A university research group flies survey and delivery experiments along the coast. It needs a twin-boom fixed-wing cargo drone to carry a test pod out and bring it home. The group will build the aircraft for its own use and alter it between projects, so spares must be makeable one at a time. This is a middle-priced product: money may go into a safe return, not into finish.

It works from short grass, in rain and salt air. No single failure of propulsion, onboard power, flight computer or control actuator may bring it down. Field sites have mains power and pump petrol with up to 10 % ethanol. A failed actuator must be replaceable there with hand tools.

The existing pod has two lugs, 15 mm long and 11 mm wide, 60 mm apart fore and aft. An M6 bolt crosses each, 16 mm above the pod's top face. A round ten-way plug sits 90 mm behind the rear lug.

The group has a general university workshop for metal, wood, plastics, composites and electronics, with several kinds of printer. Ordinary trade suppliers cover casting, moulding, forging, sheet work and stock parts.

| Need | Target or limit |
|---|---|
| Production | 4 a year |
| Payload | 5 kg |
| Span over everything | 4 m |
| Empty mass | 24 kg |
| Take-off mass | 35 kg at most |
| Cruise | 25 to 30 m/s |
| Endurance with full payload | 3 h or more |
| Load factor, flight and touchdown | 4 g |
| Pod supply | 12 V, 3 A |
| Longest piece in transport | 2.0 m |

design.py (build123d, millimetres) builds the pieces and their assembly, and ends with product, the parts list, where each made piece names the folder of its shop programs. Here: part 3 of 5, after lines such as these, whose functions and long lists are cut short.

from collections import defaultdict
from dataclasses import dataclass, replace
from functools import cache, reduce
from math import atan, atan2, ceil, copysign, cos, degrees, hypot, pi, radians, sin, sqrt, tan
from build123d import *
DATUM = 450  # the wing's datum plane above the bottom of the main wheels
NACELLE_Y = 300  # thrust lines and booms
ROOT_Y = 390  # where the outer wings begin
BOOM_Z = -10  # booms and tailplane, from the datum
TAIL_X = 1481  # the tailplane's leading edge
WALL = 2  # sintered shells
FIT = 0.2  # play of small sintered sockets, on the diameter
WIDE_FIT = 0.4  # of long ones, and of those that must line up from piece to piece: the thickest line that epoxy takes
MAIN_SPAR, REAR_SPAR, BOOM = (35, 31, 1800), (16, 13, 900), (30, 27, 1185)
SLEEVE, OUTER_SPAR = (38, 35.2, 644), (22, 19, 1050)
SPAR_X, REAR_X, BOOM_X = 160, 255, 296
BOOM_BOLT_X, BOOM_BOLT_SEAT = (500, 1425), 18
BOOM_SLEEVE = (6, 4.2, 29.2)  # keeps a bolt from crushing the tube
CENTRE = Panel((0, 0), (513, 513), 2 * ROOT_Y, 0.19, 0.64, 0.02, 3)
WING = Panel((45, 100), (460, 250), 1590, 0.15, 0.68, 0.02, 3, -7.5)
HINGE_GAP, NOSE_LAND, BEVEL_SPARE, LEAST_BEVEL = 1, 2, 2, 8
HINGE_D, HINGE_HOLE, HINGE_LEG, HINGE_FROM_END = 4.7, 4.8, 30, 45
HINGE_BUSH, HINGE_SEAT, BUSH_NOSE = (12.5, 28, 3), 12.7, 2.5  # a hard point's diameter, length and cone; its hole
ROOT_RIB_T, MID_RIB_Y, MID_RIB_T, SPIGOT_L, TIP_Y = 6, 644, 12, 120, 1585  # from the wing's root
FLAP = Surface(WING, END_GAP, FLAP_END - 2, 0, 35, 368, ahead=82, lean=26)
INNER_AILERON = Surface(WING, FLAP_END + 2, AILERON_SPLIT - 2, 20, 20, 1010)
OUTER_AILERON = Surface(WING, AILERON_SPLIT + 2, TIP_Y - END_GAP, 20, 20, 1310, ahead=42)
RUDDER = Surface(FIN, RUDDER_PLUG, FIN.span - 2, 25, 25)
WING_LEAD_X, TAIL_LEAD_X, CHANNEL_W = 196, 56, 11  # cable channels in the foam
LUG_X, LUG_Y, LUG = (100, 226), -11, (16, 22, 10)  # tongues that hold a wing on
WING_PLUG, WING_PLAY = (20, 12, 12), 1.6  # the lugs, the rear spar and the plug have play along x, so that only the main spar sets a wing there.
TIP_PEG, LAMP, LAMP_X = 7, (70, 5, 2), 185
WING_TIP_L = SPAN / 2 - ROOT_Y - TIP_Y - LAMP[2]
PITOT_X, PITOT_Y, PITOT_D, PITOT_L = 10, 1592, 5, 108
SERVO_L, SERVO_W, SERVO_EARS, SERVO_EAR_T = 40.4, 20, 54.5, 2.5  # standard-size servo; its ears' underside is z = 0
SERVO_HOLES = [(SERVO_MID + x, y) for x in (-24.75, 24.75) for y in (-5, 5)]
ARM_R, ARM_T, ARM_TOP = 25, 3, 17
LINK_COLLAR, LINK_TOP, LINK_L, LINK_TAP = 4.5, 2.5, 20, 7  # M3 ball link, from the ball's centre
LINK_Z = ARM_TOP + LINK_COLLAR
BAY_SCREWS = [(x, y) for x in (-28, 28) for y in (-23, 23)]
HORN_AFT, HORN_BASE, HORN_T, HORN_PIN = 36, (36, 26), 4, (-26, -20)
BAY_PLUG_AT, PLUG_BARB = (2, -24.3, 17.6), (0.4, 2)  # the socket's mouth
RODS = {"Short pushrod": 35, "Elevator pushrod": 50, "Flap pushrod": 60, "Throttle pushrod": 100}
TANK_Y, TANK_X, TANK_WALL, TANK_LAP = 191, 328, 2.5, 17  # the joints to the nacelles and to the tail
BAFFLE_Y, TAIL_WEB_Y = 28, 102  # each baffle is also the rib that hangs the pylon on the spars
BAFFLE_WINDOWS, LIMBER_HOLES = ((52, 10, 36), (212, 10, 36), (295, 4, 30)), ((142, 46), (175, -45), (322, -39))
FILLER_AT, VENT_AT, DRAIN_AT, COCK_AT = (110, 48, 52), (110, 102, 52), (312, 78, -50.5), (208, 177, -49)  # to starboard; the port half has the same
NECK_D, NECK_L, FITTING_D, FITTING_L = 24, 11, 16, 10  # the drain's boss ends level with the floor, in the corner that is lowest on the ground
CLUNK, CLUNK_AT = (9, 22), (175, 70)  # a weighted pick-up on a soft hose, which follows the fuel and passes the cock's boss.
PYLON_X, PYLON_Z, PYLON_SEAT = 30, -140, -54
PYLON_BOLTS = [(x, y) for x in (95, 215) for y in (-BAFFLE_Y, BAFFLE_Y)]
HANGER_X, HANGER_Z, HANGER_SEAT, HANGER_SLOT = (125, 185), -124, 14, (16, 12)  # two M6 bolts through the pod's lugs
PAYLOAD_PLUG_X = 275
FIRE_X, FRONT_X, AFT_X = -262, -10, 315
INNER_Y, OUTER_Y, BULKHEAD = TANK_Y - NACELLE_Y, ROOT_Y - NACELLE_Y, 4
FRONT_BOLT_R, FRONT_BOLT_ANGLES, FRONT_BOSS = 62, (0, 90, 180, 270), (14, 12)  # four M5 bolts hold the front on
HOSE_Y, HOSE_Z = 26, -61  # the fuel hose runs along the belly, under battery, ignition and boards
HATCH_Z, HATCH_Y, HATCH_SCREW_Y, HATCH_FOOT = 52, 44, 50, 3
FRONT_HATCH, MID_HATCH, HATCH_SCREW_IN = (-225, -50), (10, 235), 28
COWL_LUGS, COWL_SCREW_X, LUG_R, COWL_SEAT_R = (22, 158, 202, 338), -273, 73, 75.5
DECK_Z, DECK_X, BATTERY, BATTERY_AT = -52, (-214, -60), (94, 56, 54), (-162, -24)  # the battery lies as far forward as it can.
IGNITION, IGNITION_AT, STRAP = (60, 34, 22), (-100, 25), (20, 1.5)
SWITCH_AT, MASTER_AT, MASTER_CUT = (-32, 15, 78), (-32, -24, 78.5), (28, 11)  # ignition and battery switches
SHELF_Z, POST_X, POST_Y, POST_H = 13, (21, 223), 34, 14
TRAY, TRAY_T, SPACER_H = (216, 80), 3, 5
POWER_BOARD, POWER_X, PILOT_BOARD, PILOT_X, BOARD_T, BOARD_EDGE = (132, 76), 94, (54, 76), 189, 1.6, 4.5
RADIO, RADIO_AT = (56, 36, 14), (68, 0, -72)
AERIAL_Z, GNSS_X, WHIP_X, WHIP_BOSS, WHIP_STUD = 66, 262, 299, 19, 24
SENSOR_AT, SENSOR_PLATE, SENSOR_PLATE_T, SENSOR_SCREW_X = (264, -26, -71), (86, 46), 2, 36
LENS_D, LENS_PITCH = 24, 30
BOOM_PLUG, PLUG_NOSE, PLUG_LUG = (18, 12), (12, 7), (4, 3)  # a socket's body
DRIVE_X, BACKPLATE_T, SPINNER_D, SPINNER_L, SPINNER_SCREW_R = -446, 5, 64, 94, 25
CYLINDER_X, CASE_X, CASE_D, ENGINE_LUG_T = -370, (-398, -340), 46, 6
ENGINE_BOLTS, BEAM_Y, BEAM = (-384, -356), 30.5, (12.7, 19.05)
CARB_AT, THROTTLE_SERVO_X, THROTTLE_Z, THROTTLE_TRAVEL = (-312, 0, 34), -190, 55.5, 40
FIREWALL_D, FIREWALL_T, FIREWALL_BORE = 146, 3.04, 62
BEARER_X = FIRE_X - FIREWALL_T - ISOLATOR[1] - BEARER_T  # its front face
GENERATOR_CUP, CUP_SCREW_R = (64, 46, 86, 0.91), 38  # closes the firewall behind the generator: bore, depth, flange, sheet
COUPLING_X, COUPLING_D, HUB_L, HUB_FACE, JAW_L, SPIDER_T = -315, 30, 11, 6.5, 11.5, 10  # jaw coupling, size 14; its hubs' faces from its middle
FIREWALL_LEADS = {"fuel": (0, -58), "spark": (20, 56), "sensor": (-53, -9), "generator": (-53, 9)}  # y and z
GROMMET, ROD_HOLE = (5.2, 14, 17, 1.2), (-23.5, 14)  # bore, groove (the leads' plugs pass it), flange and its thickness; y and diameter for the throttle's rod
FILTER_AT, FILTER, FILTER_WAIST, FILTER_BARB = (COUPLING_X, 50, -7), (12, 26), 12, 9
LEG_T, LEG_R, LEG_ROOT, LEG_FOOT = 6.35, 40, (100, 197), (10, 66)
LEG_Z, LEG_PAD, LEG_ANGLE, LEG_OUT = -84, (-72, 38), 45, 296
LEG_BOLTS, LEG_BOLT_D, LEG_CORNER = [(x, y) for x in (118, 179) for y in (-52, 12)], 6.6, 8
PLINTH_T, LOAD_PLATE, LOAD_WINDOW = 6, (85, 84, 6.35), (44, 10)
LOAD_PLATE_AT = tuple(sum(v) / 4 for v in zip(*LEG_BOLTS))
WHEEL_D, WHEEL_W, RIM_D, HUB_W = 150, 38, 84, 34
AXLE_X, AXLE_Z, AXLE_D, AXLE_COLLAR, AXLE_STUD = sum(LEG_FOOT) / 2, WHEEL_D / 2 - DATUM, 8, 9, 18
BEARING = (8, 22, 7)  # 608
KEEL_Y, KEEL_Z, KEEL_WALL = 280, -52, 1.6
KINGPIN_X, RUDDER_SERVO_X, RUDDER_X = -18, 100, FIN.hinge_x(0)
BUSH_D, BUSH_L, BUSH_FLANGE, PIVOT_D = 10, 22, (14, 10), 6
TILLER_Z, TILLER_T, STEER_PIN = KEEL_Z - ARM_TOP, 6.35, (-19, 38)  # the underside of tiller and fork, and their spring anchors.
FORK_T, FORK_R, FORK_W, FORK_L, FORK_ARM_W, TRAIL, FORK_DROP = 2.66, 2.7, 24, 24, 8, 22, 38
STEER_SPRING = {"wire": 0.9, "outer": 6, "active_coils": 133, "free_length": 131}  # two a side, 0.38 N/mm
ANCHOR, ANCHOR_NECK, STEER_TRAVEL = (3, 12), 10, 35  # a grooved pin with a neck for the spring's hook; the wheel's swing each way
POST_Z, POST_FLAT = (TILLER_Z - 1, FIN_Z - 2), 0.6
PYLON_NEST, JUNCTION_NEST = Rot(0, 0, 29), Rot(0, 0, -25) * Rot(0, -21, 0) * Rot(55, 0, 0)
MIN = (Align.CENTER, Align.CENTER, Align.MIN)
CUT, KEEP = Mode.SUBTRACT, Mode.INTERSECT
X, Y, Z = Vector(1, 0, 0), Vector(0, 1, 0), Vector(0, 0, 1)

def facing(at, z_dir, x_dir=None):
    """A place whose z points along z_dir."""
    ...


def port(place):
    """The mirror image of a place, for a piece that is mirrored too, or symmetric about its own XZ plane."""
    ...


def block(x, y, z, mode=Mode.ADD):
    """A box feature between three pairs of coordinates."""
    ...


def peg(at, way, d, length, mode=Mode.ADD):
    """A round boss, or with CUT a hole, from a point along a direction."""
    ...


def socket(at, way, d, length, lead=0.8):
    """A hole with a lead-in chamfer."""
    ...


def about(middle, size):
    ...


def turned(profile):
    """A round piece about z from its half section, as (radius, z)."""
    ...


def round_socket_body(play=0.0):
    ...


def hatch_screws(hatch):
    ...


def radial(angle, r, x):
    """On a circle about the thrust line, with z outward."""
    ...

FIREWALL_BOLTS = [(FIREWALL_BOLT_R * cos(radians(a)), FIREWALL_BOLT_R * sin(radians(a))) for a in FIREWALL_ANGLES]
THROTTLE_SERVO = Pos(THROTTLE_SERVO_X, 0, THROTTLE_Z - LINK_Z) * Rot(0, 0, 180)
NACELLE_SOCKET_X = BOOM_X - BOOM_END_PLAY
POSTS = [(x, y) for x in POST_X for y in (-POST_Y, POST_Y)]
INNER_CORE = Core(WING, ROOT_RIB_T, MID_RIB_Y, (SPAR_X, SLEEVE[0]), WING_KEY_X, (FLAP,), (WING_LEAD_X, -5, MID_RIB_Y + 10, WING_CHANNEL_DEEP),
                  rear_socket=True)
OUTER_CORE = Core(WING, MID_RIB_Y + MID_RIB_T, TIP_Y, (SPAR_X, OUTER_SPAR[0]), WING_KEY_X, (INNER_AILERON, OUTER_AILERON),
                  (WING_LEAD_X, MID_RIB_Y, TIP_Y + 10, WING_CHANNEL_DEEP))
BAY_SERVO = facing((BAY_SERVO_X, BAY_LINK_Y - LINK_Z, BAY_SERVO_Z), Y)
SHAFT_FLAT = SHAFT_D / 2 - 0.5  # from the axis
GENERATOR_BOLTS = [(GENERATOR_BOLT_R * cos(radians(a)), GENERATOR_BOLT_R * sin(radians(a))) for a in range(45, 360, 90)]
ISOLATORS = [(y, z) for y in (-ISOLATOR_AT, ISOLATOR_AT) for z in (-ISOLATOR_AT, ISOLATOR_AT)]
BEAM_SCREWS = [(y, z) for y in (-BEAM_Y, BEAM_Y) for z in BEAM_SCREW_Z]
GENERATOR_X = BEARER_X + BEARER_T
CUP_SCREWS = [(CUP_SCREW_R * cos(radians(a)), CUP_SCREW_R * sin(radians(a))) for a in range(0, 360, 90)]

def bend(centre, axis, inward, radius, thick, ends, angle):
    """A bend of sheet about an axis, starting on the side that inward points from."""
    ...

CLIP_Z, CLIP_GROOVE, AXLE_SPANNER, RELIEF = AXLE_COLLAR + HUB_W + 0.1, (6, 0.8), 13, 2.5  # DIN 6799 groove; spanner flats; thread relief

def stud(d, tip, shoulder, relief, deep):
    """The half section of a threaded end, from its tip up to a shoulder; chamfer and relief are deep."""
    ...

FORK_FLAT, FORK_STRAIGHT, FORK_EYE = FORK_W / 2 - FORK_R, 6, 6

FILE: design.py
ANCHORS = [(STEER_PIN[0], way * STEER_PIN[1]) for way in (1, -1)]


def fork_top():
    """The fork's flat top with its cross arm."""
    with BuildSketch() as top:
        Rectangle(FORK_L, 2 * FORK_FLAT)
        with Locations((STEER_PIN[0] / 2 - FORK_ARM_W / 4, 0)):
            Rectangle(FORK_ARM_W / 2 - STEER_PIN[0], 12)
        with Locations((STEER_PIN[0], 0)):
            SlotCenterToCenter(2 * STEER_PIN[1], FORK_ARM_W, rotation=90)
        Circle(KINGPIN_THREAD / 2 + 0.1, mode=CUT)
        with Locations(*ANCHORS):
            Circle(ANCHOR[0] / 2, mode=CUT)
    return top.sketch


def fork_cheek():
    """One cheek, with y = 0 where it leaves its bend."""
    with BuildSketch() as cheek:
        with Locations((0, -FORK_STRAIGHT / 2)):
            Rectangle(FORK_L, FORK_STRAIGHT)
        eye = (TRAIL, FORK_R - FORK_DROP)
        Polygon((-FORK_L / 2, -FORK_STRAIGHT), (eye[0] - 0.6 * FORK_EYE, eye[1] - 0.8 * FORK_EYE), (eye[0] + 0.8 * FORK_EYE, eye[1] + 0.6 * FORK_EYE),
                (FORK_L / 2, -FORK_STRAIGHT), align=None)
        with Locations(eye):
            Circle(FORK_EYE)
            Circle(2.15, mode=CUT)
    return cheek.sketch


def make_tailwheel_fork():
    """z = 0 is the underside of its top."""
    with BuildPart() as fork:
        extrude(fork_top(), amount=FORK_T)
        for way in (1, -1):
            bend(Vector(0, way * FORK_FLAT, -FORK_R), X, -Z, FORK_R, FORK_T, about(0, FORK_L), -90 * way)
            extrude(Plane((0, way * FORK_W / 2, -FORK_R), X, -Y) * fork_cheek(), amount=FORK_T, dir=Y * way)
    return fork.part


JOURNAL_D, SMALL_GROOVE = PIVOT_D - 0.1, (4, 0.8)  # DIN 6799 groove
KINGPIN_THREAD, KINGPIN_STUD, SMALL_RELIEF, KINGPIN_SPANNER, THRUST_T = 5, 7.5, 1.5, 12, 1.6
KINGPIN_COLLAR = KEEL_Z - BUSH_FLANGE[1] - THRUST_T - TILLER_Z  # its upper face
KINGPIN_TOP = KEEL_Z + BUSH_L - TILLER_Z + FIT
KINGPIN_PROFILE = stud(KINGPIN_THREAD, -KINGPIN_STUD, FORK_T, SMALL_RELIEF, 0.55) + [(d / 2, z) for d, z in (
    (BUSH_FLANGE[0], FORK_T), (BUSH_FLANGE[0], KINGPIN_COLLAR), (JOURNAL_D, KINGPIN_COLLAR), (JOURNAL_D, KINGPIN_TOP), (SMALL_GROOVE[0], KINGPIN_TOP), (SMALL_GROOVE[0], KINGPIN_TOP + SMALL_GROOVE[1]),
    (JOURNAL_D, KINGPIN_TOP + SMALL_GROOVE[1]), (JOURNAL_D, KINGPIN_TOP + 2), (JOURNAL_D - 0.6, KINGPIN_TOP + 2.3), (0, KINGPIN_TOP + 2.3))]


def make_kingpin():
    """Its collar takes the fork's moment, and has flats to hold it while the nut is drawn."""
    with BuildPart() as kingpin:
        add(turned(KINGPIN_PROFILE))
        for way in (1, -1):
            block(about(0, BUSH_FLANGE[0]), (way * KINGPIN_SPANNER / 2, way * BUSH_FLANGE[0]), (FORK_T, KINGPIN_COLLAR), CUT)
    return kingpin.part


def sleeve_profile(d, bore, length):
    return [(bore / 2, 0), (d / 2, 0), (d / 2, length - 0.3), (d / 2 - 0.3, length), (bore / 2, length)]


BUSH_PROFILE = [(PIVOT_D / 2, -BUSH_FLANGE[1]), (BUSH_FLANGE[0] / 2, -BUSH_FLANGE[1]), (BUSH_FLANGE[0] / 2, 0), (BUSH_D / 2, 0),
                (BUSH_D / 2, BUSH_L - 0.5),
                (BUSH_D / 2 - 0.5, BUSH_L), (PIVOT_D / 2, BUSH_L)]
BOOM_SLEEVE_PROFILE = sleeve_profile(*BOOM_SLEEVE)
TAIL_SLEEVE_PROFILE = sleeve_profile(PIVOT_D, 4.2, FORK_W)


def make_pivot_bush():
    return turned(BUSH_PROFILE)


def make_boom_sleeve():
    return turned(BOOM_SLEEVE_PROFILE)


def make_tailwheel_sleeve():
    return turned(TAIL_SLEEVE_PROFILE)


POST_L, POST_FLAT_L = POST_Z[1] - POST_Z[0], (8, 14)


def make_rudder_post():
    with BuildPart() as post:
        peg((0, 0, 0), Z, JOURNAL_D, POST_L)
        for ends in ((0, POST_FLAT_L[0]), (POST_L - POST_FLAT_L[1], POST_L)):
            block((PIVOT_D / 2 - POST_FLAT, PIVOT_D), about(0, PIVOT_D), ends, CUT)
    return post.part


TILLER_HUB, TILLER_PIN, TILLER_ARM_W, LINK_HOLE = 10, (0, -ARM_R), 7, 3.1


def make_tiller():
    """An arm for the servo's pushrod, and two for the steering springs."""
    with BuildPart() as tiller:
        with BuildSketch():
            Circle(TILLER_HUB)
            for x, y in (TILLER_PIN, *ANCHORS):
                with Locations((x / 2, y / 2)):
                    SlotCenterToCenter(hypot(x, y), TILLER_ARM_W, rotation=degrees(atan2(y, x)))
            fillet([v for v in vertices() if hypot(v.X, v.Y) < ARM_R - 5 and v.X < TILLER_HUB - 1 and abs(v.Y) > 1], 1)
            Circle(PIVOT_D / 2, mode=CUT)
            with Locations(TILLER_PIN):
                Circle(LINK_HOLE / 2, mode=CUT)
            with Locations(*ANCHORS):
                Circle(ANCHOR[0] / 2, mode=CUT)
        extrude(amount=TILLER_T)
        peg((0, 0, TILLER_T / 2), X, 4, TILLER_HUB + 1, CUT)
    return tiller.part


def make_spring_anchor():
    """DIN 1469: the grooves swell its foot."""
    r, (low, high) = ANCHOR[0] / 2, about(ANCHOR_NECK, 1.2)
    return turned([(0, 0), (r + 0.02, 0), (r + 0.02, ANCHOR[1] / 2), (r, ANCHOR[1] / 2), (r, low), (1, low), (1, high), (r, high), (r, ANCHOR[1]), (0, ANCHOR[1])])


STEER_L = RUDDER_X - KINGPIN_X - ANCHOR[0]  # between the anchors


def make_steering_spring():
    """With the wheel knocked to its stop and the rudder hard over the other way, both springs still pull, and the servo stays within its rating."""
    return ring(STEER_SPRING["outer"], STEER_SPRING["outer"] - 2 * STEER_SPRING["wire"], STEER_L)


# ================================================================ Fuel fittings, tray and boards.

CAP_THREAD, CAP_PITCH, NECK_FLANGE, CAP_D, CAP_HEAD, CAP_L, CAP_SEAL = 20, 1.5, 3, 30, 6, 11, 1.5
NECK_PROFILE = [(CAP_THREAD / 2, -NECK_L), (NECK_D / 2 - 0.4, -NECK_L), (NECK_D / 2, 0.4 - NECK_L), (NECK_D / 2, 0), (CAP_D / 2, 0),
                (CAP_D / 2, NECK_FLANGE), (CAP_THREAD / 2, NECK_FLANGE)]
CAP_PROFILE = stud(CAP_THREAD, -CAP_L, 0, RELIEF, 1) + [(CAP_D / 2, 0), (CAP_D / 2, CAP_HEAD - 0.5), (CAP_D / 2 - 0.5, CAP_HEAD), (0, CAP_HEAD)]
NIPPLE_BORE, NIPPLE_NECK_D, HOSE_D, CLIP_W, CLIP_T = 2.5, 4, 5, 4, 0.6  # for hose of 3 mm bore
PORT_THREAD, PORT_PITCH, PORT_L, BOSS_FLANGE, PORT_SEAL = 12, 1.5, 12, (20, 2), (16, 12.2, 1.5)  # M12 x 1.5 with a DIN 7603 ring
BOSS_PROFILE = [(PORT_THREAD / 2, -FITTING_L), (FITTING_D / 2 - 0.4, -FITTING_L), (FITTING_D / 2, 0.4 - FITTING_L), (FITTING_D / 2, 0),
                (BOSS_FLANGE[0] / 2, 0), (BOSS_FLANGE[0] / 2, BOSS_FLANGE[1]), (PORT_THREAD / 2, BOSS_FLANGE[1])]
PORT_SEAT = BOSS_FLANGE[1] + PORT_SEAL[2]
COCK_D, COCK_L, COCK_OUT, COCK_PLUG_D, COCK_LEVER = 14, 13, COCK_AT[2] - PORT_SEAT - HOSE_Z, 8, (20, 4, 3)


def make_filler_neck():
    return turned(NECK_PROFILE)


def make_filler_cap():
    return turned(CAP_PROFILE)


def make_tank_boss():
    return turned(BOSS_PROFILE)


def barb(at, way):
    """A hose barb feature, from its root."""
    with Locations(facing(at, way)):
        add(turned([(0, -1), (NIPPLE_NECK_D / 2, -1), (NIPPLE_NECK_D / 2, 6), (2.3, 6), (1.7, FILTER_BARB), (0, FILTER_BARB)]))


def port_stud(across, height):
    """An M12 x 1.5 stud under a hexagon; z = 0 bears on the sealing ring."""
    with BuildSketch() as head:
        RegularPolygon(across / 2, 6, major_radius=False)
    extrude(head.sketch, amount=height)
    peg((0, 0, 0), -Z, PORT_THREAD, PORT_L)


def make_fuel_cock():
    """One barb stands in the tank, for the clunk's hose; the other points along x."""
    with BuildPart() as cock:
        port_stud(17, 3)
        peg((0, 0, 0), Z, COCK_D, COCK_L)
        barb((0, 0, -PORT_L), -Z)
        barb((COCK_D / 2, 0, COCK_OUT), X)
        for x, y in ((-5, COCK_LEVER[1] / 2 + 1), (COCK_LEVER[1] / 2 + 1, -5)):  # the lever's stops
            peg((x, y, COCK_L), Z, 2, COCK_LEVER[2])
        peg((0, 0, COCK_L), -Z, COCK_PLUG_D, COCK_L - 4, CUT)
        peg((0, 0, COCK_L), -Z, NIPPLE_BORE, COCK_L + PORT_L + FILTER_BARB, CUT)
        peg((0, 0, COCK_OUT), X, NIPPLE_BORE, COCK_D / 2 + FILTER_BARB, CUT)
    return cock.part


def make_cock_lever():
    """With its plug; open when it lies in line with the hose."""
    length, width, thick = COCK_LEVER
    with BuildPart() as lever:
        peg((0, 0, 4.02), Z, COCK_PLUG_D - 0.04, COCK_L + thick - 4.02)
        block((-length, 0), about(0, width), (COCK_L + 0.1, COCK_L + thick))
        peg((0, 0, 4), Z, NIPPLE_BORE, COCK_OUT + NIPPLE_BORE / 2 - 3.8, CUT)
        peg((0, 0, COCK_OUT), X, NIPPLE_BORE, COCK_PLUG_D, CUT)
    return lever.part


def make_vent_valve():
    with BuildPart() as valve:
        port_stud(17, 4)
        add(turned([(0, 4), (7, 4), (7, 12), (5, 14), (0, 14)]))
        peg((0, 0, 10), -Z, 4, 10 + PORT_L, CUT)
        peg((0, 0, 8), X, 2, 8, CUT)
    return valve.part


def make_drain_plug():
    """DIN 908"""
    with BuildPart() as plug:
        add(turned([(0, -PORT_L), (PORT_THREAD / 2 - 1, -PORT_L), (PORT_THREAD / 2, 1 - PORT_L), (PORT_THREAD / 2, 0), (8.5, 0), (8.5, 3), (0, 3)]))
        with BuildSketch(Plane.XY.offset(3)):
            RegularPolygon(3, 6, major_radius=False)
        extrude(amount=-7, mode=CUT)
    return plug.part


def make_clunk():
    with BuildPart() as clunk:
        peg((0, 0, 0), -Z, *CLUNK)
        barb((0, 0, 0), Z)
        peg((0, 0, FILTER_BARB), -Z, NIPPLE_BORE, FILTER_BARB + CLUNK[1], CUT)
    return clunk.part


def make_fuel_filter():
    r, half = FILTER[0] / 2, FILTER[1] / 2
    side = [(NIPPLE_BORE / 2, half + FILTER_BARB), (1.7, half + FILTER_BARB), (2.3, half + 6), (NIPPLE_NECK_D / 2, half + 6),
            (NIPPLE_NECK_D / 2, half), (r, half), (r + 1.5, half - 2), (r + 1.5, FILTER_WAIST / 2), (r, FILTER_WAIST / 2)]
    return turned(side + [(r, -z) for r, z in side[::-1]])


def board_holes(size):
    return [(x * (size[0] / 2 - BOARD_EDGE), y * (size[1] / 2 - BOARD_EDGE)) for x in (-1, 1) for y in (-1, 1)]


TRAY_X, TRAY_Z = sum(POST_X) / 2, SHELF_Z + POST_H
BOARD_Z = TRAY_Z + TRAY_T + SPACER_H
BOARD_SCREWS = [(at + x, y) for size, at in ((POWER_BOARD, POWER_X), (PILOT_BOARD, PILOT_X)) for x, y in board_holes(size)]


def make_tray():
    with BuildPart() as tray:
        with BuildSketch():
            RectangleRounded(*TRAY, 6)
            with Locations(*[(x - TRAY_X, y) for x, y in POSTS]):
                Circle(2.25, mode=CUT)
            with Locations(*[(x - TRAY_X, y) for x, y in BOARD_SCREWS]):
                Circle(1.7, mode=CUT)
            with Locations(*[(x - TRAY_X, 0) for x in (POWER_X - 45, POWER_X, POWER_X + 45, PILOT_X)]):
                RectangleRounded(38, 48, 8, mode=CUT)
        extrude(amount=TRAY_T)
    return tray.part


def bare_board(size):
    with BuildPart() as board:
        with BuildSketch():
            Rectangle(*size)
            with Locations(*board_holes(size)):
                Circle(1.6, mode=CUT)
        extrude(amount=BOARD_T)
    return board.part


def make_power_board():
    return bare_board(POWER_BOARD)


def make_autopilot_board():
    return bare_board(PILOT_BOARD)


def sensor_plate(lenses):
    with BuildPart() as plate:
        with BuildSketch():
            SlotOverall(*SENSOR_PLATE)
            with Locations((-SENSOR_SCREW_X, 0), (SENSOR_SCREW_X, 0)):
                Circle(1.6, mode=CUT)
            with GridLocations(LENS_PITCH, 1, lenses, 1):
                Circle(LENS_D / 2 + 0.2, mode=CUT)
        extrude(amount=SENSOR_PLATE_T)
    return plate.part


def make_camera_plate():
    return sensor_plate(1)


def make_altimeter_plate():
    return sensor_plate(2)


# ================================================================ Bought units and standard parts

SENSOR_H, MASTER_TAG = 22, 6


def sensor(length, lenses):
    with BuildPart() as unit:
        Box(length, 28, SENSOR_H, align=MIN)
        with GridLocations(LENS_PITCH, 1, lenses, 1):
            peg((0, 0, 0), -Z, LENS_D, 4)
            peg((0, 0, -3), -Z, LENS_D - 4, 1, CUT)
    return unit.part


def case(size, corner):
    with BuildPart() as unit:
        with BuildSketch():
            RectangleRounded(*size[:2], corner)
        extrude(amount=size[2])
    return unit.part


def strap(size):
    """Round a case and the deck under it."""
    with BuildPart() as loop:
        with BuildSketch(Plane.YZ):
            with Locations((0, (size[2] - 3) / 2)):
                RectangleRounded(size[1] + 2 * STRAP[1], size[2] + 3 + 2 * STRAP[1], STRAP[1])
                Rectangle(size[1], size[2] + 3, mode=CUT)
        extrude(amount=STRAP[0] / 2, both=True)
    return loop.part


def make_ignition_switch():
    """z = 0 is the outer face of a 3 mm panel."""
    with BuildPart() as switch:
        block(about(0, 8), about(0, 13), (-13, -3))
        block(about(0, 0.8), about(0, 10), (-18, -13))
        add(turned([(0, -3), (3, -3), (3, 5), (1.4, 5), (1.6, 14), (0, 15)]))
    return switch.part


def make_master_switch():
    """z = 0 is the outer face of a 2 mm panel."""
    end = MASTER_CUT[0] / 2 - 0.1
    with BuildPart() as switch:
        Box(MASTER_CUT[0] + 3, MASTER_CUT[1] + 3, 2, align=MIN)
        block((-end, end), about(0, MASTER_CUT[1] - 0.3), (-11, 0))
        with BuildSketch(Plane.XZ):
            for way in (1, -1):  # snap wedges
                Polygon(*[(way * x, z) for x, z in ((end, -WALL), (end, -7), (end + 0.7, -WALL))][::way], align=None)
        extrude(amount=3, both=True)
        with BuildSketch(Plane.XZ):  # rocker
            Polygon((-11, 2), (11, 2), (11, 6), (0, 3), (-11, 3), align=None)
        extrude(amount=4, both=True)
        for x in (-MASTER_TAG, MASTER_TAG):
            block(about(x, 0.8), about(0, 6.3), (-17, -11))
    return switch.part


def make_whip_aerial():
    return turned([(0, -WHIP_STUD), (3, -WHIP_STUD), (3, 0), (5, 0), (5, 22), (3.5, 30), (2.5, 108), (0, 110)])


def make_gnss_receiver():
    return turned([(0, 0), (22, 0), (22, 7), (18, 12), (0, 13)])


def make_pitot_tube():
    return turned([(0.5, 0), (PITOT_D / 2, 5), (PITOT_D / 2, PITOT_L), (0, PITOT_L), (0, 8), (0.5, 8)])


def wing_connector(length, nose):
    """z = 0 is the mating face; the plug's keyed nose enters the socket, whose contacts float."""
    with BuildPart() as half:
        Box(WING_PLUG[0], WING_PLUG[2], length, align=MIN)
        with BuildSketch():
            Trapezoid(15 + WING_PLAY * (nose > 0), 7 + 2 * WIDE_FIT * (nose > 0), 80)
        extrude(amount=nose, mode=CUT if nose > 0 else Mode.ADD)
    return half.part


def make_round_socket():
    """z = 0 is the mating face. Its flat and its keyway are on +x."""
    with BuildPart() as half:
        add(round_socket_body())
        socket((0, 0, 0), Z, PLUG_NOSE[0] + WIDE_FIT, PLUG_NOSE[1])
        block((0, PLUG_NOSE[0] / 2 + 1.2), about(0, 2.8), (0, PLUG_NOSE[1]), CUT)
    return half.part


def make_boom_plug():
    """Its lug lies in a notch of the boom, which clocks it and takes the push of mating."""
    r, (nose_d, nose_l) = BOOM[1] / 2 - 0.05, PLUG_NOSE
    with BuildPart() as half:
        add(turned([(0, -nose_l), (nose_d / 2 - 0.8, -nose_l), (nose_d / 2, 0.8 - nose_l), (nose_d / 2, 0), (r, 0), (r, BOOM_PLUG[1]), (0, BOOM_PLUG[1])]))
        block((0, nose_d / 2 + 0.9), about(0, 2), (2 - nose_l, 0))
        block((0, BOOM[0] / 2 - 0.3), about(0, PLUG_LUG[0]), (0, PLUG_LUG[1]))
    return half.part


def ring(d, bore, length):
    with BuildPart() as piece:
        with BuildSketch():
            Circle(d / 2)
            Circle(bore / 2, mode=CUT)
        extrude(amount=length)
    return piece.part


def make_boom():
    with BuildPart() as boom:
        add(ring(*BOOM))
        for x in BOOM_BOLT_X:
            peg((-BOOM[0], 0, x - BOOM_X), X, BOOM_SLEEVE[0] + 0.1, 2 * BOOM[0], CUT)
        for end in (0, BOOM[2]):  # notches for the plugs' lugs, cut in the jig that drills the holes
            block((0, BOOM[0]), about(0, PLUG_LUG[0] + 0.1), about(end, 2 * PLUG_LUG[1]), CUT)
    return boom.part


def screw(d, length, head_d, head_h, key, top_d=None):
    """Origin under the head; the shank points to -z."""
    with BuildPart() as piece:
        add(turned([(0, -length), (0.38 * d, -length), (d / 2, 0.12 * d - length), (d / 2, 0), (head_d / 2, 0),
                    (head_d / 2, head_h * (0.4 if top_d else 0.9)),
                    ((top_d or 0.9 * head_d) / 2, head_h), (0, head_h)]))
        with BuildSketch(Plane.XY.offset(head_h)):
            RegularPolygon(key / 2, 6, major_radius=False)
        extrude(amount=-0.55 * head_h, mode=CUT)
    return piece.part


def cap_screw(d, length):
    """ISO 4762"""
    return screw(d, length, *{3: (5.5, 3, 2.5), 4: (7, 4, 3), 5: (8.5, 5, 4), 6: (10, 6, 5)}[d])


def button_screw(d, length):
    """ISO 7380"""
    return screw(d, length, *{3: (5.7, 1.65, 2, 3), 6: (10.5, 3.3, 4, 5.4)}[d])


def tapping_screw(d, length):
    head_d, head_h = {2.2: (4.2, 1.8), 2.9: (5.5, 2.4)}[d]
    with BuildPart() as piece:
        add(turned([(0, -length), (0.1 * d, -length), (d / 2, 0.8 * d - length), (d / 2, 0), (head_d / 2, 0), (head_d / 2, 0.58 * head_h),
                    (0.33 * head_d, head_h), (0, head_h)]))
        with Locations(Pos(0, 0, head_h), Pos(0, 0, head_h) * Rot(0, 0, 90)):
            Box(0.5 * head_d, 0.12 * head_d, head_h, mode=CUT)
    return piece.part


def set_screw(d, length):
    """ISO 4026"""
    with BuildPart() as piece:
        add(turned([(0, -length), (0.38 * d, -length), (d / 2, 0.12 * d - length), (d / 2, 0), (0, 0)]))
        with BuildSketch():
            RegularPolygon(d / 4, 6, major_radius=False)
        extrude(amount=-d / 2, mode=CUT)
    return piece.part


def nut(d, flats, height, top=None):
    """With top, the height over its nylon insert."""
    with BuildPart() as piece:
        with BuildSketch():
            RegularPolygon(flats / 2, 6, major_radius=False)
        extrude(amount=height)
        if top:
            peg((0, 0, height), Z, 0.92 * flats, top - height)
        peg((0, 0, 0), Z, d, top or height, CUT)
    return piece.part


def locknut(d):
    """ISO 10511"""
    return nut(d, *{3: (5.5, 2.4, 4), 4: (7, 3.2, 5), 5: (8, 4.7, 6.2), 6: (10, 5.2, 7), 8: (13, 6.8, 9.2)}[d])


WASHER = {4: (9, 4.3, 0.8), 5: (10, 5.3, 1), 6: (12, 6.4, 1.6)}  # ISO 7089


def insert(d, length):
    return turned([(d / 2, 0), (d / 2, -length), (d / 2 + 0.5, -length), (d / 2 + 0.5, 0)])


def pin(d, start, end):
    """A length of threaded rod, from z = start to end."""
    return turned([(0, start), (0.4 * d, start), (d / 2, start + 0.1 * d), (d / 2, end - 0.1 * d), (0.4 * d, end), (0, end)])


def e_clip(groove, outside):
    """DIN 6799"""
    with BuildPart() as clip:
        with BuildSketch():
            Circle(outside / 2)
            Circle(groove / 2, mode=CUT)
            with Locations((5, 0)):
                Rectangle(10, 0.86 * groove, mode=CUT)
        extrude(amount=0.7)
    return clip.part


# ================================================================ Where each copy sits, what holds it, and how it goes in

PLACES, BODIES = defaultdict(list), defaultdict(list, frame=[])
JOINS, JOINTS, LOOPS, DRIVES, STOPS, SPRINGS, BENDS = [], [], [], [], [], [], []
CENTRE_AT, TAIL_AT = Pos(0, 0, DATUM), Pos(TAIL_X, 0, DATUM + BOOM_Z)
# At the joint. The linkages multiply the servo's torque by 1 to 1.5 at ailerons and elevators, about 1.7 at the flaps, 1 at rudders and throttles.
SERVO_RATING = {"rated": 1.5, "peak": 3.2, "speed": 350, "brake": False}


@dataclass(frozen=True)
class Side:
    sign: int
    name: str

    def __call__(self, place):
        """A starboard place, brought to this side."""
        return place if self.sign > 0 else port(place)

    def piece(self, name):
        return f"{self.name.title()} {name}"

    @property
    def nacelle(self):
        return CENTRE_AT * Pos(0, self.sign * NACELLE_Y, 0)

    @property
    def keel(self):
        return TAIL_AT * Pos(0, self.sign * KEEL_Y, 0)

    @property
    def wing(self):
        return self(CENTRE_AT * Pos(0, ROOT_Y, 0))


SIDES = RIGHT, LEFT = Side(1, "right"), Side(-1, "left")


def xyz(vector):
    return [round(v, 5) for v in Vector(vector)]


def copy(piece, place, body="frame", **joins):
    """Places a copy and returns its name; glue=, press= and the like name the copies that it is joined to."""
    PLACES[piece].append(place)
    name = f"{piece}-{len(PLACES[piece])}"
    BODIES[body].append(name)
    JOINS.extend([name, other, how] for how, others in joins.items() for other in ([others] if isinstance(others, str) else others))
    return name


def put(names, way=None, travel=0, **more):
    return {"put": [names] if isinstance(names, str) else names, **({"from": xyz(way), "travel": travel} if way else {}), **more}


def aside(name, steps, way=None, travel=0, **more):
    """Builds a group aside, and puts it in."""
    return [{"group": name, "steps": steps}, put("@" + name, way, travel, **more)]


def fasten(piece, places, travel, body="frame", **joins):
    """Steps that bring screws, nuts and the like in along their own z."""
    ways = defaultdict(list)
    for place in places:
        ways[tuple(xyz(Plane(place).z_dir))].append(copy(piece, place, body, **joins))
    return [put(names, way, travel) for way, names in ways.items()]


def on_washers(piece, d, places, travel):
    """Screws or nuts of size d, each on a plain washer."""
    return [*fasten(f"Washer M{d}", places, travel), *fasten(piece, [place * Pos(0, 0, WASHER[d][2]) for place in places], travel)]


def hinge(name, at, axis, on="frame", **more):
    JOINTS.append({"name": name, "type": "hinge", "on": on, "moves": name, "at": xyz(at), "axis": xyz(axis), **more})


def servo(name, place, arm_angle, rating):
    """A servo for the joint of that name. Returns its two copies, the steps for its screws, and where its arm takes a ball link."""
    arm = place * Rot(0, 0, arm_angle)
    unit = [copy("Servo", place), copy("Servo output", arm, f"{name} servo")]
    hinge(f"{name} servo", place.position, Plane(place).z_dir)
    DRIVES.append({"joint": name, "by": unit, **SERVO_RATING, **rating})
    return unit, fasten("Servo screw", [place * Pos(x, y, SERVO_EAR_T) for x, y in SERVO_HOLES], 12), arm * Pos(ARM_R, 0, LINK_Z)


def pushrod(name, piece, driver, first, driven, second):
    """A rod with two ball links, from a place on the driving body to one on the driven. Returns the steps that build it."""
    span, axis = second.position - first.position, Plane(first).z_dir
    steps = [put(copy(piece, facing(first.position + span * (0.5 + RODS[piece] / 2 / span.length), span, axis), name))]
    for ball, body, way in ((first, driver, span), (second, driven, -span)):
        steps += [put(copy("Jam nut", facing(ball.position + way.normalized() * LINK_L, way, axis), name), -way.normalized(), 16),
                  put([copy("Link eye", facing(ball.position, axis, way), name), copy("Link ball", ball, body)], -way.normalized(), 16)]
    hinge(name, first.position, axis, driver)
    LOOPS.append({"between": [name, driven], "at": xyz(second.position), "axis": xyz(axis)})
    return steps


def link_bolt(ball, thick, body, piece="Link screw", way_out=()):
    """A screw through a ball and the lever under it, and its locknut; way_out: the nut's further moves, where it lies in a bay."""
    screw, nut = fasten(piece, [ball * Pos(0, 0, LINK_TOP)], 21, body), ball * Pos(0, 0, -LINK_COLLAR - thick) * Rot(180, 0, 0)
    return [*screw, put(copy("Link nut", nut, body), path=[xyz(Plane(nut).z_dir * 7), *way_out])]


def low_link_bolt(ball, thick, body):
    """A button head on the lever's far side, and the locknut on the ball, so that a steering spring passes over the lever."""
    return [*fasten("Rudder link screw", [ball * Pos(0, 0, -LINK_COLLAR - thick) * Rot(180, 0, 0)], 21, body),
            *fasten("Link nut", [ball * Pos(0, 0, LINK_TOP)], 7, body)]


def servo_connector(place, holder):
    """A socket that is stuck to its holder, and the plug of the servo's own lead. Returns the two copies."""
    half = copy("Servo socket", place, glue=holder)
    return half, copy("Servo plug", place, snap=half)


def skinned(piece, place, foam, body="frame"):
    skin = copy(piece, place, body, glue=foam)
    return skin, put(skin, in_place="wound")


def hinged(name, surface, panel_at, move, piece, holders):
    """A control surface with its skin and its three hinges; holders: what each hinge's tongue is bonded into.

    Returns its copies (foam, skin, and a rudder's rib), the steps that build it, and the way aft."""
    at, line = move(panel_at * surface.underside().location), [move(panel_at * place) for place in surface.hinges()]
    blade, aft = copy(piece, at, name), Plane(line[1]).x_dir
    bushes = [copy("Hinge bush", place * facing((BUSH_NOSE + HINGE_BUSH[1], 0, 0), -X), name, glue=blade) for place in line[:len(surface.hard_points())]]
    ribs = [copy("Rudder rib", panel_at, name, glue=blade)] if surface is RUDDER else []
    skin, wrapping = skinned(f"{piece} skin", at, [blade, *ribs], name)
    steps = [put(blade), *([put(bushes, -aft, HINGE_LEG + 2)] if bushes else [put(ribs, -Z, 5)]), wrapping]
    for place, bush, holder in zip(line, bushes or [blade] * 3, holders):
        steps.append(put([copy("Hinge fork", place, name, glue=bush), copy("Hinge tongue", place, glue=holder)], -aft, HINGE_LEG + 2))
    hinge(name, line[1].position, Plane(line[1]).y_dir, range=[-surface.up, surface.down])
    return [blade, skin, *ribs], steps, aft


def driven_surface(side, label, surface, panel_at, foam, bushes):
    """A flap, aileron or elevator with horn, servo bay and pushrod; foam: the core's lower half; bushes: its hard points, by surface."""
    name, hand = f"{side.name} {label}", side.sign * surface.hand
    blade, steps, aft = hinged(name, surface, panel_at, side, side.piece(label), bushes[surface])
    horn_at, bay = side(panel_at * surface.horn_place()), side(panel_at * surface.bay_place())
    steps.append(put(copy(f"{label.capitalize()} horn" if surface.panel is WING else "Horn", horn_at, name, glue=blade), -Plane(horn_at).z_dir, 35))
    box = copy("Servo box", bay * Rot(0, 0, 90 - 90 * hand), glue=foam)
    half, plug = servo_connector(bay * facing((BAY_PLUG_AT[0], hand * BAY_PLUG_AT[1], BAY_PLUG_AT[2]), X, Z), box)
    cover = copy(("Right" if hand > 0 else "Left") + " servo cover", bay)
    flap = {"rated": 2.5, "peak": 3.3, "speed": 18} if surface is FLAP else {}  # the autopilots hold a flap's servo to 2 N m
    unit, screws, arm = servo(name, bay * (BAY_SERVO if hand > 0 else port(BAY_SERVO)), hand * (90 - surface.lean), flap)
    ball = horn_at * facing((HORN_PIN[0], -hand * (HORN_T / 2 + LINK_COLLAR), HORN_PIN[1]), -Y * hand)
    ball = facing(ball.position, -Plane(arm).z_dir)
    rod = "Flap pushrod" if surface is FLAP else "Short pushrod" if surface.panel is WING else "Elevator pushrod"
    rod = pushrod(f"{name} rod", rod, f"{name} servo", arm, name, ball)
    module = [put(cover), put(unit, Z, 35), *screws, *aside(f"{name} rod", rod, Plane(arm).z_dir, 10), *link_bolt(arm, ARM_T, f"{name} servo")]
    return [*aside(f"{name} box", [put(box), put(half, Z, 15)], -Z, 30), put(plug, path=[xyz(Plane(bay).x_dir * 8), xyz(Y * hand * 10), [0, 0, -30]]),
            *aside(name, steps, aft, HINGE_LEG + 5), *aside(f"{name} bay", module, -Z, 40),
            *fasten("Cover screw", [bay * facing((x, y, 0), -Z) for x, y in BAY_SCREWS], 12), *link_bolt(ball, HORN_T, name)]


def hose_clip(place, barb_of):
    """It clamps a hose behind a barb, whose root is at the place."""
    return put(copy("Hose clip", place * Pos(0, 0, 1), clamp=barb_of), in_place="opened")


def cock_place(side):
    """On its sealing ring, with the outlet toward the nacelle."""
    return CENTRE_AT * facing((COCK_AT[0], side.sign * COCK_AT[1], COCK_AT[2] - PORT_SEAT), -Z, Y * side.sign)


def clunk_place(side):
    """On the tank's floor, where that is lowest in level flight."""
    x, y = CLUNK_AT
    return CENTRE_AT * facing((x, side.sign * y, CENTRE.height(x, y, -1) + TANK_WALL + CLUNK[0] / 2), Y * side.sign)


def tank_port(seat, tank):
    """A tapped boss and its sealing ring; seat: the ring's outer face."""
    return [*fasten("Tank boss", [seat * Pos(0, 0, -PORT_SEAT)], 14, glue=tank), *fasten("Port seal", [seat * Pos(0, 0, -PORT_SEAL[2])], 4)]


def lay_pick_up(side, tank):
    name, seat, floor = f"{side.name} fuel cock", cock_place(side), clunk_place(side)
    cock, lever, clunk = copy("Fuel cock", seat), copy("Cock lever", seat, name), copy("Clunk", floor, rests=tank)
    hinge(name, seat.position, -Z, range=[0, 90], holds_by=[cock, lever])
    STOPS.extend({"joint": name, "at": end, "between": [lever, cock]} for end in (0, 90))
    x, z, _ = BAFFLE_WINDOWS[1]
    return [*tank_port(seat, tank), put([cock, lever], -Z, 25),
            put(clunk, path=[[0, 0, 2], [x - CLUNK_AT[0], 0, 0], [0, 0, round(DATUM + z - floor.position.Z)], [0, -side.sign * 110, 0]]),
            hose_clip(floor, clunk), hose_clip(seat * facing((0, 0, -PORT_L), -Z), cock), hose_clip(seat * facing((COCK_D / 2, 0, COCK_OUT), X), cock)]


def lay_centre_wing():
    """The halves come lined. Bosses, necks, baffle covers, lap and collars are bonded with petrol-proof epoxy, whose bead covers the lining's edge.
    Each half of the closed tank is leak-tested with air at its rated pressure before tails and spars go on."""
    halves, built = [], {}
    for side in SIDES:
        tank = copy(side.piece("tank"), CENTRE_AT, glue=halves)
        halves = halves + [tank]
        built[side] = [put(tank), *lay_pick_up(side, tank),
                       *fasten("Insert M5", [side(CENTRE_AT * facing((x, y, PYLON_SEAT), -Z)) for x, y in PYLON_BOLTS[1::2]], 10, press=tank)]
    for side, tank in zip(SIDES, halves):
        filler = side(CENTRE_AT * Pos(FILLER_AT))
        built[side] += [*fasten("Filler neck", [filler], 14, glue=tank), *fasten("Cap seal", [filler * Pos(0, 0, NECK_FLANGE)], 5),
                        *fasten("Filler cap", [filler * Pos(0, 0, NECK_FLANGE + CAP_SEAL)], 14)]
        for piece, place in (("Vent valve", Pos(VENT_AT)), ("Drain plug", facing(DRAIN_AT, -Z))):
            seat = side(CENTRE_AT * place) * Pos(0, 0, PORT_SEAT)
            built[side] += [*tank_port(seat, tank), *fasten(piece, [seat], 14)]
    built[LEFT] += fasten("Baffle cover", [CENTRE_AT * facing((x, TANK_WALL / 2 - BAFFLE_Y, z), Y) for x, z, _ in BAFFLE_WINDOWS], 40, glue=halves[1])
    tails = [copy("Right tank tail", CENTRE_AT, glue=halves[0])]
    tails.append(copy("Left tank tail", CENTRE_AT, glue=[halves[1], tails[0]]))
    spars = [copy(piece, CENTRE_AT * facing((x, -tube[2] / 2, 0), Y), glue=halves)
             for piece, x, tube in (("Main spar", SPAR_X, MAIN_SPAR), ("Rear spar", REAR_X, REAR_SPAR))]
    return [*built[RIGHT], *aside("port tank", built[LEFT], -Y, TANK_LAP + 5), *(put(tail, X, 10) for tail in tails), put(spars, Y, 1100)], halves, spars, tails

def lay_pylon():
    pylon = copy("Pylon", CENTRE_AT * PYLON_NEST.inverse())
    heads, nuts = ([CENTRE_AT * facing((x, way * HANGER_SEAT, HANGER_Z), Y * way) for x in HANGER_X] for way in (1, -1))
    steps = [put(pylon), *on_washers("Hanger bolt", 6, heads, 80), *on_washers("Hanger nut", 6, nuts, 40),
             put(copy("Round socket", CENTRE_AT * Pos(PAYLOAD_PLUG_X, 0, PYLON_Z), glue=pylon), -Z, 15)]
    return [*aside("pylon", steps, -Z, 50),
            *on_washers("Pylon screw", 5, [CENTRE_AT * facing((x, y, PYLON_SEAT - 6), -Z) for x, y in PYLON_BOLTS], 100)]


def lay_nacelle(side, tank, spars, tank_tail):
    """The middle and the tail of a nacelle, with what is fixed in them for good."""
    at = lambda place: side(RIGHT.nacelle * place)
    middle = copy(side.piece("nacelle"), side.nacelle, glue=[tank, *spars])
    plate = at(Pos(*LOAD_PLATE_AT, LEG_Z + PLINTH_T))
    window = at(Pos(SENSOR_AT) * Pos(0, 0, -SENSOR_PLATE_T))
    unit, face = ("Camera", "Camera plate") if side is RIGHT else ("Laser altimeter", "Altimeter plate")
    face = copy(face, window)
    steps = [put(middle), *fasten("Insert M3", [at(Pos(x, y, HATCH_Z)) for x, y in hatch_screws(MID_HATCH)], 10, press=middle),
             *fasten("Insert M4", [at(Pos(x, y, SHELF_Z)) for x, y in POSTS], 70, press=middle),
             put(copy("Load plate", plate), path=[[0, 0, 30], [-62, 0, 0], [0, -side.sign * LOAD_PLATE_AT[1], 0], [0, 0, 150]]),
             put(copy("Data radio", at(Pos(RADIO_AT)), glue=middle), Z, 160),
             put(copy("Wing socket", at(facing((WING_LEAD_X, OUTER_Y, 0), -Y)), glue=middle), Y * side.sign, 15),
             put(copy("Round socket", at(facing((NACELLE_SOCKET_X, 0, BOOM_Z), -X, Z)), glue=middle), X, 35),
             *aside(f"{side.name} sensor", [put(face), put(copy(unit, at(Pos(SENSOR_AT)), glue=face), Z, 8)], -Z, 35),
             *fasten("Plate screw", [window * facing((way * SENSOR_SCREW_X, 0, 0), -Z) for way in (1, -1)], 12),
             *fasten("GNSS receiver", [at(Pos(GNSS_X, 0, AERIAL_Z))], 10, glue=middle), *fasten("Whip aerial", [at(Pos(WHIP_X, 0, AERIAL_Z))], 28),
             *fasten("Panel nut", [at(facing((WHIP_X, 0, AERIAL_Z - WHIP_BOSS), -Z))], 8),
             put(copy(side.piece("nacelle tail"), side.nacelle, glue=[middle, tank_tail]), X, 10)]
    return aside(f"{side.name} nacelle", steps, Y * side.sign, 760)


def lay_main_gear(side):
    at = lambda place: side(RIGHT.nacelle * place)
    name, axle_at, out = f"{side.name} wheel", at(facing((AXLE_X, LEG_OUT, AXLE_Z), Y)), Y * side.sign
    leg, axle = copy(side.piece("leg"), side.nacelle), copy("Axle", axle_at)
    middle = axle_at * Pos(0, 0, AXLE_COLLAR + HUB_W / 2)
    hub = copy("Main hub", middle, name)
    wheel = [put([hub, copy("Main tyre", middle, name)])]
    for turn in (0, 180):
        seat = middle * Rot(turn, 0, 0) * Pos(0, 0, HUB_W / 2 - BEARING[2])
        wheel.append(put([copy("Bearing outer ring", seat, name, press=hub), copy("Bearing inner ring", seat)], Plane(seat).z_dir, 10))
    hinge(name, middle.position, Y)
    steps = [put(leg), put(axle, out, 22), *fasten("Axle nut", [axle_at * Pos(0, 0, -LEG_T) * Rot(180, 0, 0)], 14), *aside(name, wheel, out, 42),
             put(copy("Axle clip", axle_at * Pos(0, 0, CLIP_Z), snap=axle), -X, 12)]
    return [*aside(f"{side.name} gear", steps, -Z, 20), *fasten("Leg screw", [at(facing((x, y, LEG_Z - LEG_T), -Z)) for x, y in LEG_BOLTS], 24)]


def coupling_hub(name, place):
    return [put(copy("Coupling hub", place, name), -Plane(place).z_dir, HUB_L + 2),
            *fasten("Hub set screw", [place * facing((SHAFT_FLAT + 10, 0, HUB_L / 2), X, Z)], 13, name)]


def lay_engine(side):
    """Engine, generator and bearer on their firewall, built on the bench. Both sides are alike."""
    at, name, throttle = side.nacelle, f"{side.name} propeller", f"{side.name} throttle"
    across = lambda x, y=0, z=0, way=1: at * facing((x, y, z), X * way)

    def through_beams(xs):
        holes = [at * Pos(x, y, 0) for x in xs for y in (-BEAM_Y, BEAM_Y)]
        return [*on_washers("Engine screw", 4, [hole * Pos(0, 0, ENGINE_LUG_T) for hole in holes], 38),
                *on_washers("Engine nut", 4, [hole * facing((0, 0, -BEAM[1]), -Z) for hole in holes], 12)]

    lever_at = at * Pos(CARB_AT[0], 0, THROTTLE_Z - LINK_Z) * Rot(0, 0, -90)
    engine = [copy("Engine", at), copy("Crankshaft", at, name), copy("Silencer", at), copy("Throttle lever", lever_at, throttle)]
    rotor = copy("Generator rotor", at * facing((GENERATOR_X, 0, 0), X, Z), name)
    firewall, guard = copy("Firewall", across(FIRE_X - FIREWALL_T)), copy("Coupling guard", at)
    strainer = copy("Fuel filter", at * Pos(FILTER_AT), snap=guard)
    wall = [put(firewall), put(copy("Generator cup", across(FIRE_X + GENERATOR_CUP[1], way=-1)), X, 10),
            *fasten("Cup screw", [across(FIRE_X + GENERATOR_CUP[3], y, z) for y, z in CUP_SCREWS], 12),
            *fasten("Cup nut", [across(FIRE_X - FIREWALL_T, y, z, -1) for y, z in CUP_SCREWS], 8),
            *fasten("Grommet", [across(FIRE_X - FIREWALL_T / 2, y, z) for y, z in FIREWALL_LEADS.values()], 8, snap=firewall)]
    hinge(name, (at * Pos(DRIVE_X, 0, 0)).position, -X)
    hinge(throttle, lever_at.position, Z, range=[-THROTTLE_TRAVEL, THROTTLE_TRAVEL])
    DRIVES.append({"joint": name, "by": engine[:2], "rated": 2.8, "peak": 3, "speed": 8500 * 6, "brake": False})
    steps = [put(copy("Bearer plate", across(BEARER_X))), put([copy("Bearer beam", at * Pos(BEARER_X, y, 0)) for y in (-BEAM_Y, BEAM_Y)], -X, 10),
             *fasten("Bearer screw", [across(GENERATOR_X, y, z) for y, z in BEAM_SCREWS], 20),
             put([copy("Generator stator", across(GENERATOR_X)), rotor], X, 35),
             *fasten("Generator screw", [across(BEARER_X, y, z, -1) for y, z in GENERATOR_BOLTS], 14),
             *fasten("Isolator", [across(GENERATOR_X, y, z) for y, z in ISOLATORS], 20),
             *fasten("Isolator nut", [across(BEARER_X, y, z, -1) for y, z in ISOLATORS], 16),
             *coupling_hub(name, at * facing((COUPLING_X + HUB_FACE, 0, 0), X, Z)),
             put(copy("Coupling spider", across(COUPLING_X - SPIDER_T / 2), name), -X, 14), put(guard, -X, 110), *through_beams([COUPLING_X]),
             *aside(f"{side.name} engine", [put(engine), *coupling_hub(name, across(COUPLING_X - HUB_FACE, way=-1))], -X, 14),
             *through_beams(ENGINE_BOLTS), *aside(f"{side.name} firewall", wall, X, 45),
             *fasten("Isolator nut", [across(FIRE_X, y, z) for y, z in ISOLATORS], 18), put(strainer, Y, 20),
             *(hose_clip(at * facing(Vector(FILTER_AT) + way * FILTER[1] / 2, way), strainer) for way in (Z, -Z)),
             hose_clip(at * facing(Vector(CARB_AT) + Y * 13.5, Y), engine[0])]
    return steps, lever_at * Pos(ARM_R, 0, LINK_Z), firewall


def lay_nacelle_front(side):
    """It is bolted on before the power unit, while a long key reaches the bolts through the firewall's opening."""
    at, throttle = side.nacelle, f"{side.name} throttle"
    front = copy("Nacelle front", at)
    engine, lever_ball, firewall = lay_engine(side)
    unit, screws, arm = servo(throttle, at * THROTTLE_SERVO, 90, {})
    rod = pushrod(f"{throttle} rod", "Throttle pushrod", f"{throttle} servo", arm, throttle, lever_ball)
    gaiter = copy("Rod gaiter", at * facing((FIRE_X - FIREWALL_T / 2, ROD_HOLE[0], THROTTLE_Z), X), snap=firewall)
    BENDS.append([gaiter, rod[0]["put"][0]])
    stowed = []
    for piece, where, path in (("Ignition box", IGNITION_AT, [[0, 0, 140]]),
                               ("Battery", BATTERY_AT, [[0, 0, 4.5], [63, 0, 0], [0, 0, 30], [0, 10, 0], [0, 0, 110]])):
        place = at * Pos(*where, DECK_Z)
        box = copy(piece, place)
        stowed += [put(box, path=path), put(copy(piece.split()[0] + " strap", place, tie=[box, front]), in_place="threaded")]
    steps = [put(front), *fasten("Insert M3", [at * Pos(x, y, HATCH_Z) for x, y in hatch_screws(FRONT_HATCH)], 10, press=front),
             *fasten("Insert M3", [at * radial(angle, LUG_R, COWL_SCREW_X) for angle in COWL_LUGS], 10, press=front),
             *fasten("Insert M5", [at * facing((FIRE_X, y, z), -X) for y, z in FIREWALL_BOLTS], 12, press=front),
             put(copy("Ignition switch", at * Pos(SWITCH_AT)), path=[[0, 0, -50], [60, 0, 0]]), *fasten("Panel nut", [at * Pos(SWITCH_AT)], 18),
             put(copy("Master switch", at * Pos(MASTER_AT), snap=front), Z, 20)]
    heads, nuts = ([at * facing(radial(angle, FRONT_BOLT_R, FRONT_X + way * FRONT_BOSS[1]).position, X * way) for angle in FRONT_BOLT_ANGLES]
                   for way in (-1, 1))
    behind = [put(copy(piece, nut * Pos(0, 0, lift)), path=[[28, 0, 0], xyz((0, *list(at.position + Z * 30 - nut.position)[1:])), [0, 0, 70]])
              for piece, lift in (("Washer M5", 0), ("Front nut", WASHER[5][2])) for nut in nuts]  # through the avionics hatch
    return [*aside(f"{side.name} nacelle front", steps, -X, 12), *on_washers("Front bolt", 5, heads, 260), *behind,
            put(unit, Z, 80), *screws, *stowed, *aside(f"{side.name} power unit", engine, -X, 50),
            *fasten("Firewall screw", [at * facing((FIRE_X - FIREWALL_T, y, z), -X) for y, z in FIREWALL_BOLTS], 230),
            *aside(f"{throttle} rod", rod, path=[[110, 0, 0], [0, 0, 50]]), put(gaiter, in_place="threaded"),
            *link_bolt(arm, ARM_T, f"{throttle} servo", way_out=[[25, 0, 0], [0, 0, 70]]), *link_bolt(lever_ball, ARM_T, throttle)]


def lay_avionics(side):
    at = side.nacelle
    tray = [put(copy("Tray", at * Pos(TRAY_X, 0, TRAY_Z))), *fasten("Board spacer", [at * Pos(x, y, TRAY_Z + TRAY_T) for x, y in BOARD_SCREWS], 8),
            put([copy("Power board", at * Pos(POWER_X, 0, BOARD_Z)), copy("Autopilot board", at * Pos(PILOT_X, 0, BOARD_Z))], Z, 8),
            *fasten("Board screw", [at * Pos(x, y, BOARD_Z + BOARD_T) for x, y in BOARD_SCREWS], 20),
            *fasten("Board nut", [at * facing((x, y, TRAY_Z), -Z) for x, y in BOARD_SCREWS], 8)]
    return [*fasten("Tray damper", [at * Pos(x, y, SHELF_Z) for x, y in POSTS], 80), *aside(f"{side.name} tray", tray, Z, 70),
            *fasten("Damper nut", [at * Pos(x, y, TRAY_Z + TRAY_T) for x, y in POSTS], 60)]


def closed_core(side, label, core, panel_at, spar, ends):
    """The two halves of a core, bonded round a spar and to the ribs at their ends, and its hinge bushes.

    Returns the halves, the bushes of each control surface, and the steps."""
    at = side(panel_at)
    bottom = copy(side.piece(f"{label} bottom"), at, glue=[spar, *ends])
    top = copy(side.piece(f"{label} top"), at, glue=[bottom, spar, *ends])
    holders = [bottom] if core.panel.hinge_z else [bottom, top]
    bushes = {surface: [copy("Hinge bush", side(panel_at * place * facing((-HINGE_GAP, 0, 0), -X)), glue=holders) for place in surface.hard_points()]
              for surface in core.surfaces}
    aft = Plane(side(panel_at * core.hinges()[0])).x_dir
    return [bottom, top], bushes, [put(bottom, -Z, 40), put(top, Z, 40), put(sum(bushes.values(), []), aft, HINGE_LEG + 2)]


def lay_wing(side):
    at, out = lambda place: side(RIGHT.wing * place), Y * side.sign
    root = copy(side.piece("root rib"), side.wing)
    sleeve = copy("Wing sleeve", at(facing((SPAR_X, 0, 0), Y)), glue=root)
    rib = copy(side.piece("middle rib"), side.wing, glue=sleeve)
    spar = copy("Outer spar", at(facing((SPAR_X, TIP_Y - TIP_PEG - 1 - OUTER_SPAR[2], 0), Y)), glue=rib)
    inner, inner_bushes, close_inner = closed_core(side, "inner wing", INNER_CORE, RIGHT.wing, sleeve, [root, rib])
    outer, outer_bushes, close_outer = closed_core(side, "outer wing", OUTER_CORE, RIGHT.wing, spar, [rib])
    skins = [skinned(side.piece(f"{name} wing skin"), side.wing, under)[1]
             for name, under in (("inner", [root, rib, *inner]), ("middle", [rib, *outer]), ("outer", outer))]
    tip = copy(side.piece("wing tip"), side.wing, glue=outer)
    steps = [put(root), *fasten("Insert M4", [at(facing((x, LUG_Y, -LUG[2] / 2), -Z)) for x in LUG_X], 40, press=root),
             put(copy("Wing plug", at(facing((WING_LEAD_X, 0, 0), Y) * Rot(0, 0, 180)), glue=root), -out, 10),
             put(sleeve, out, 10), put(rib, out, SPIGOT_L + 5), put(spar, out, 140), *close_inner, *close_outer, *skins,
             put(tip, out, 12),
             put(copy("Pitot tube", at(facing((PITOT_X, PITOT_Y, 0), X)), glue=tip), -X, 30),
             put(copy(side.piece("lamp"), at(facing((LAMP_X, TIP_Y + WING_TIP_L, 0), Y)), glue=tip), out, 5),
             *driven_surface(side, "flap", FLAP, RIGHT.wing, inner[0], inner_bushes),
             *driven_surface(side, "inner aileron", INNER_AILERON, RIGHT.wing, outer[0], outer_bushes),
             *driven_surface(side, "outer aileron", OUTER_AILERON, RIGHT.wing, outer[0], outer_bushes)]
    return [*aside(f"{side.name} wing", steps, out, 530), *on_washers("Wing screw", 4, [at(facing((x, LUG_Y, -12), -Z)) for x in LUG_X], 50)]
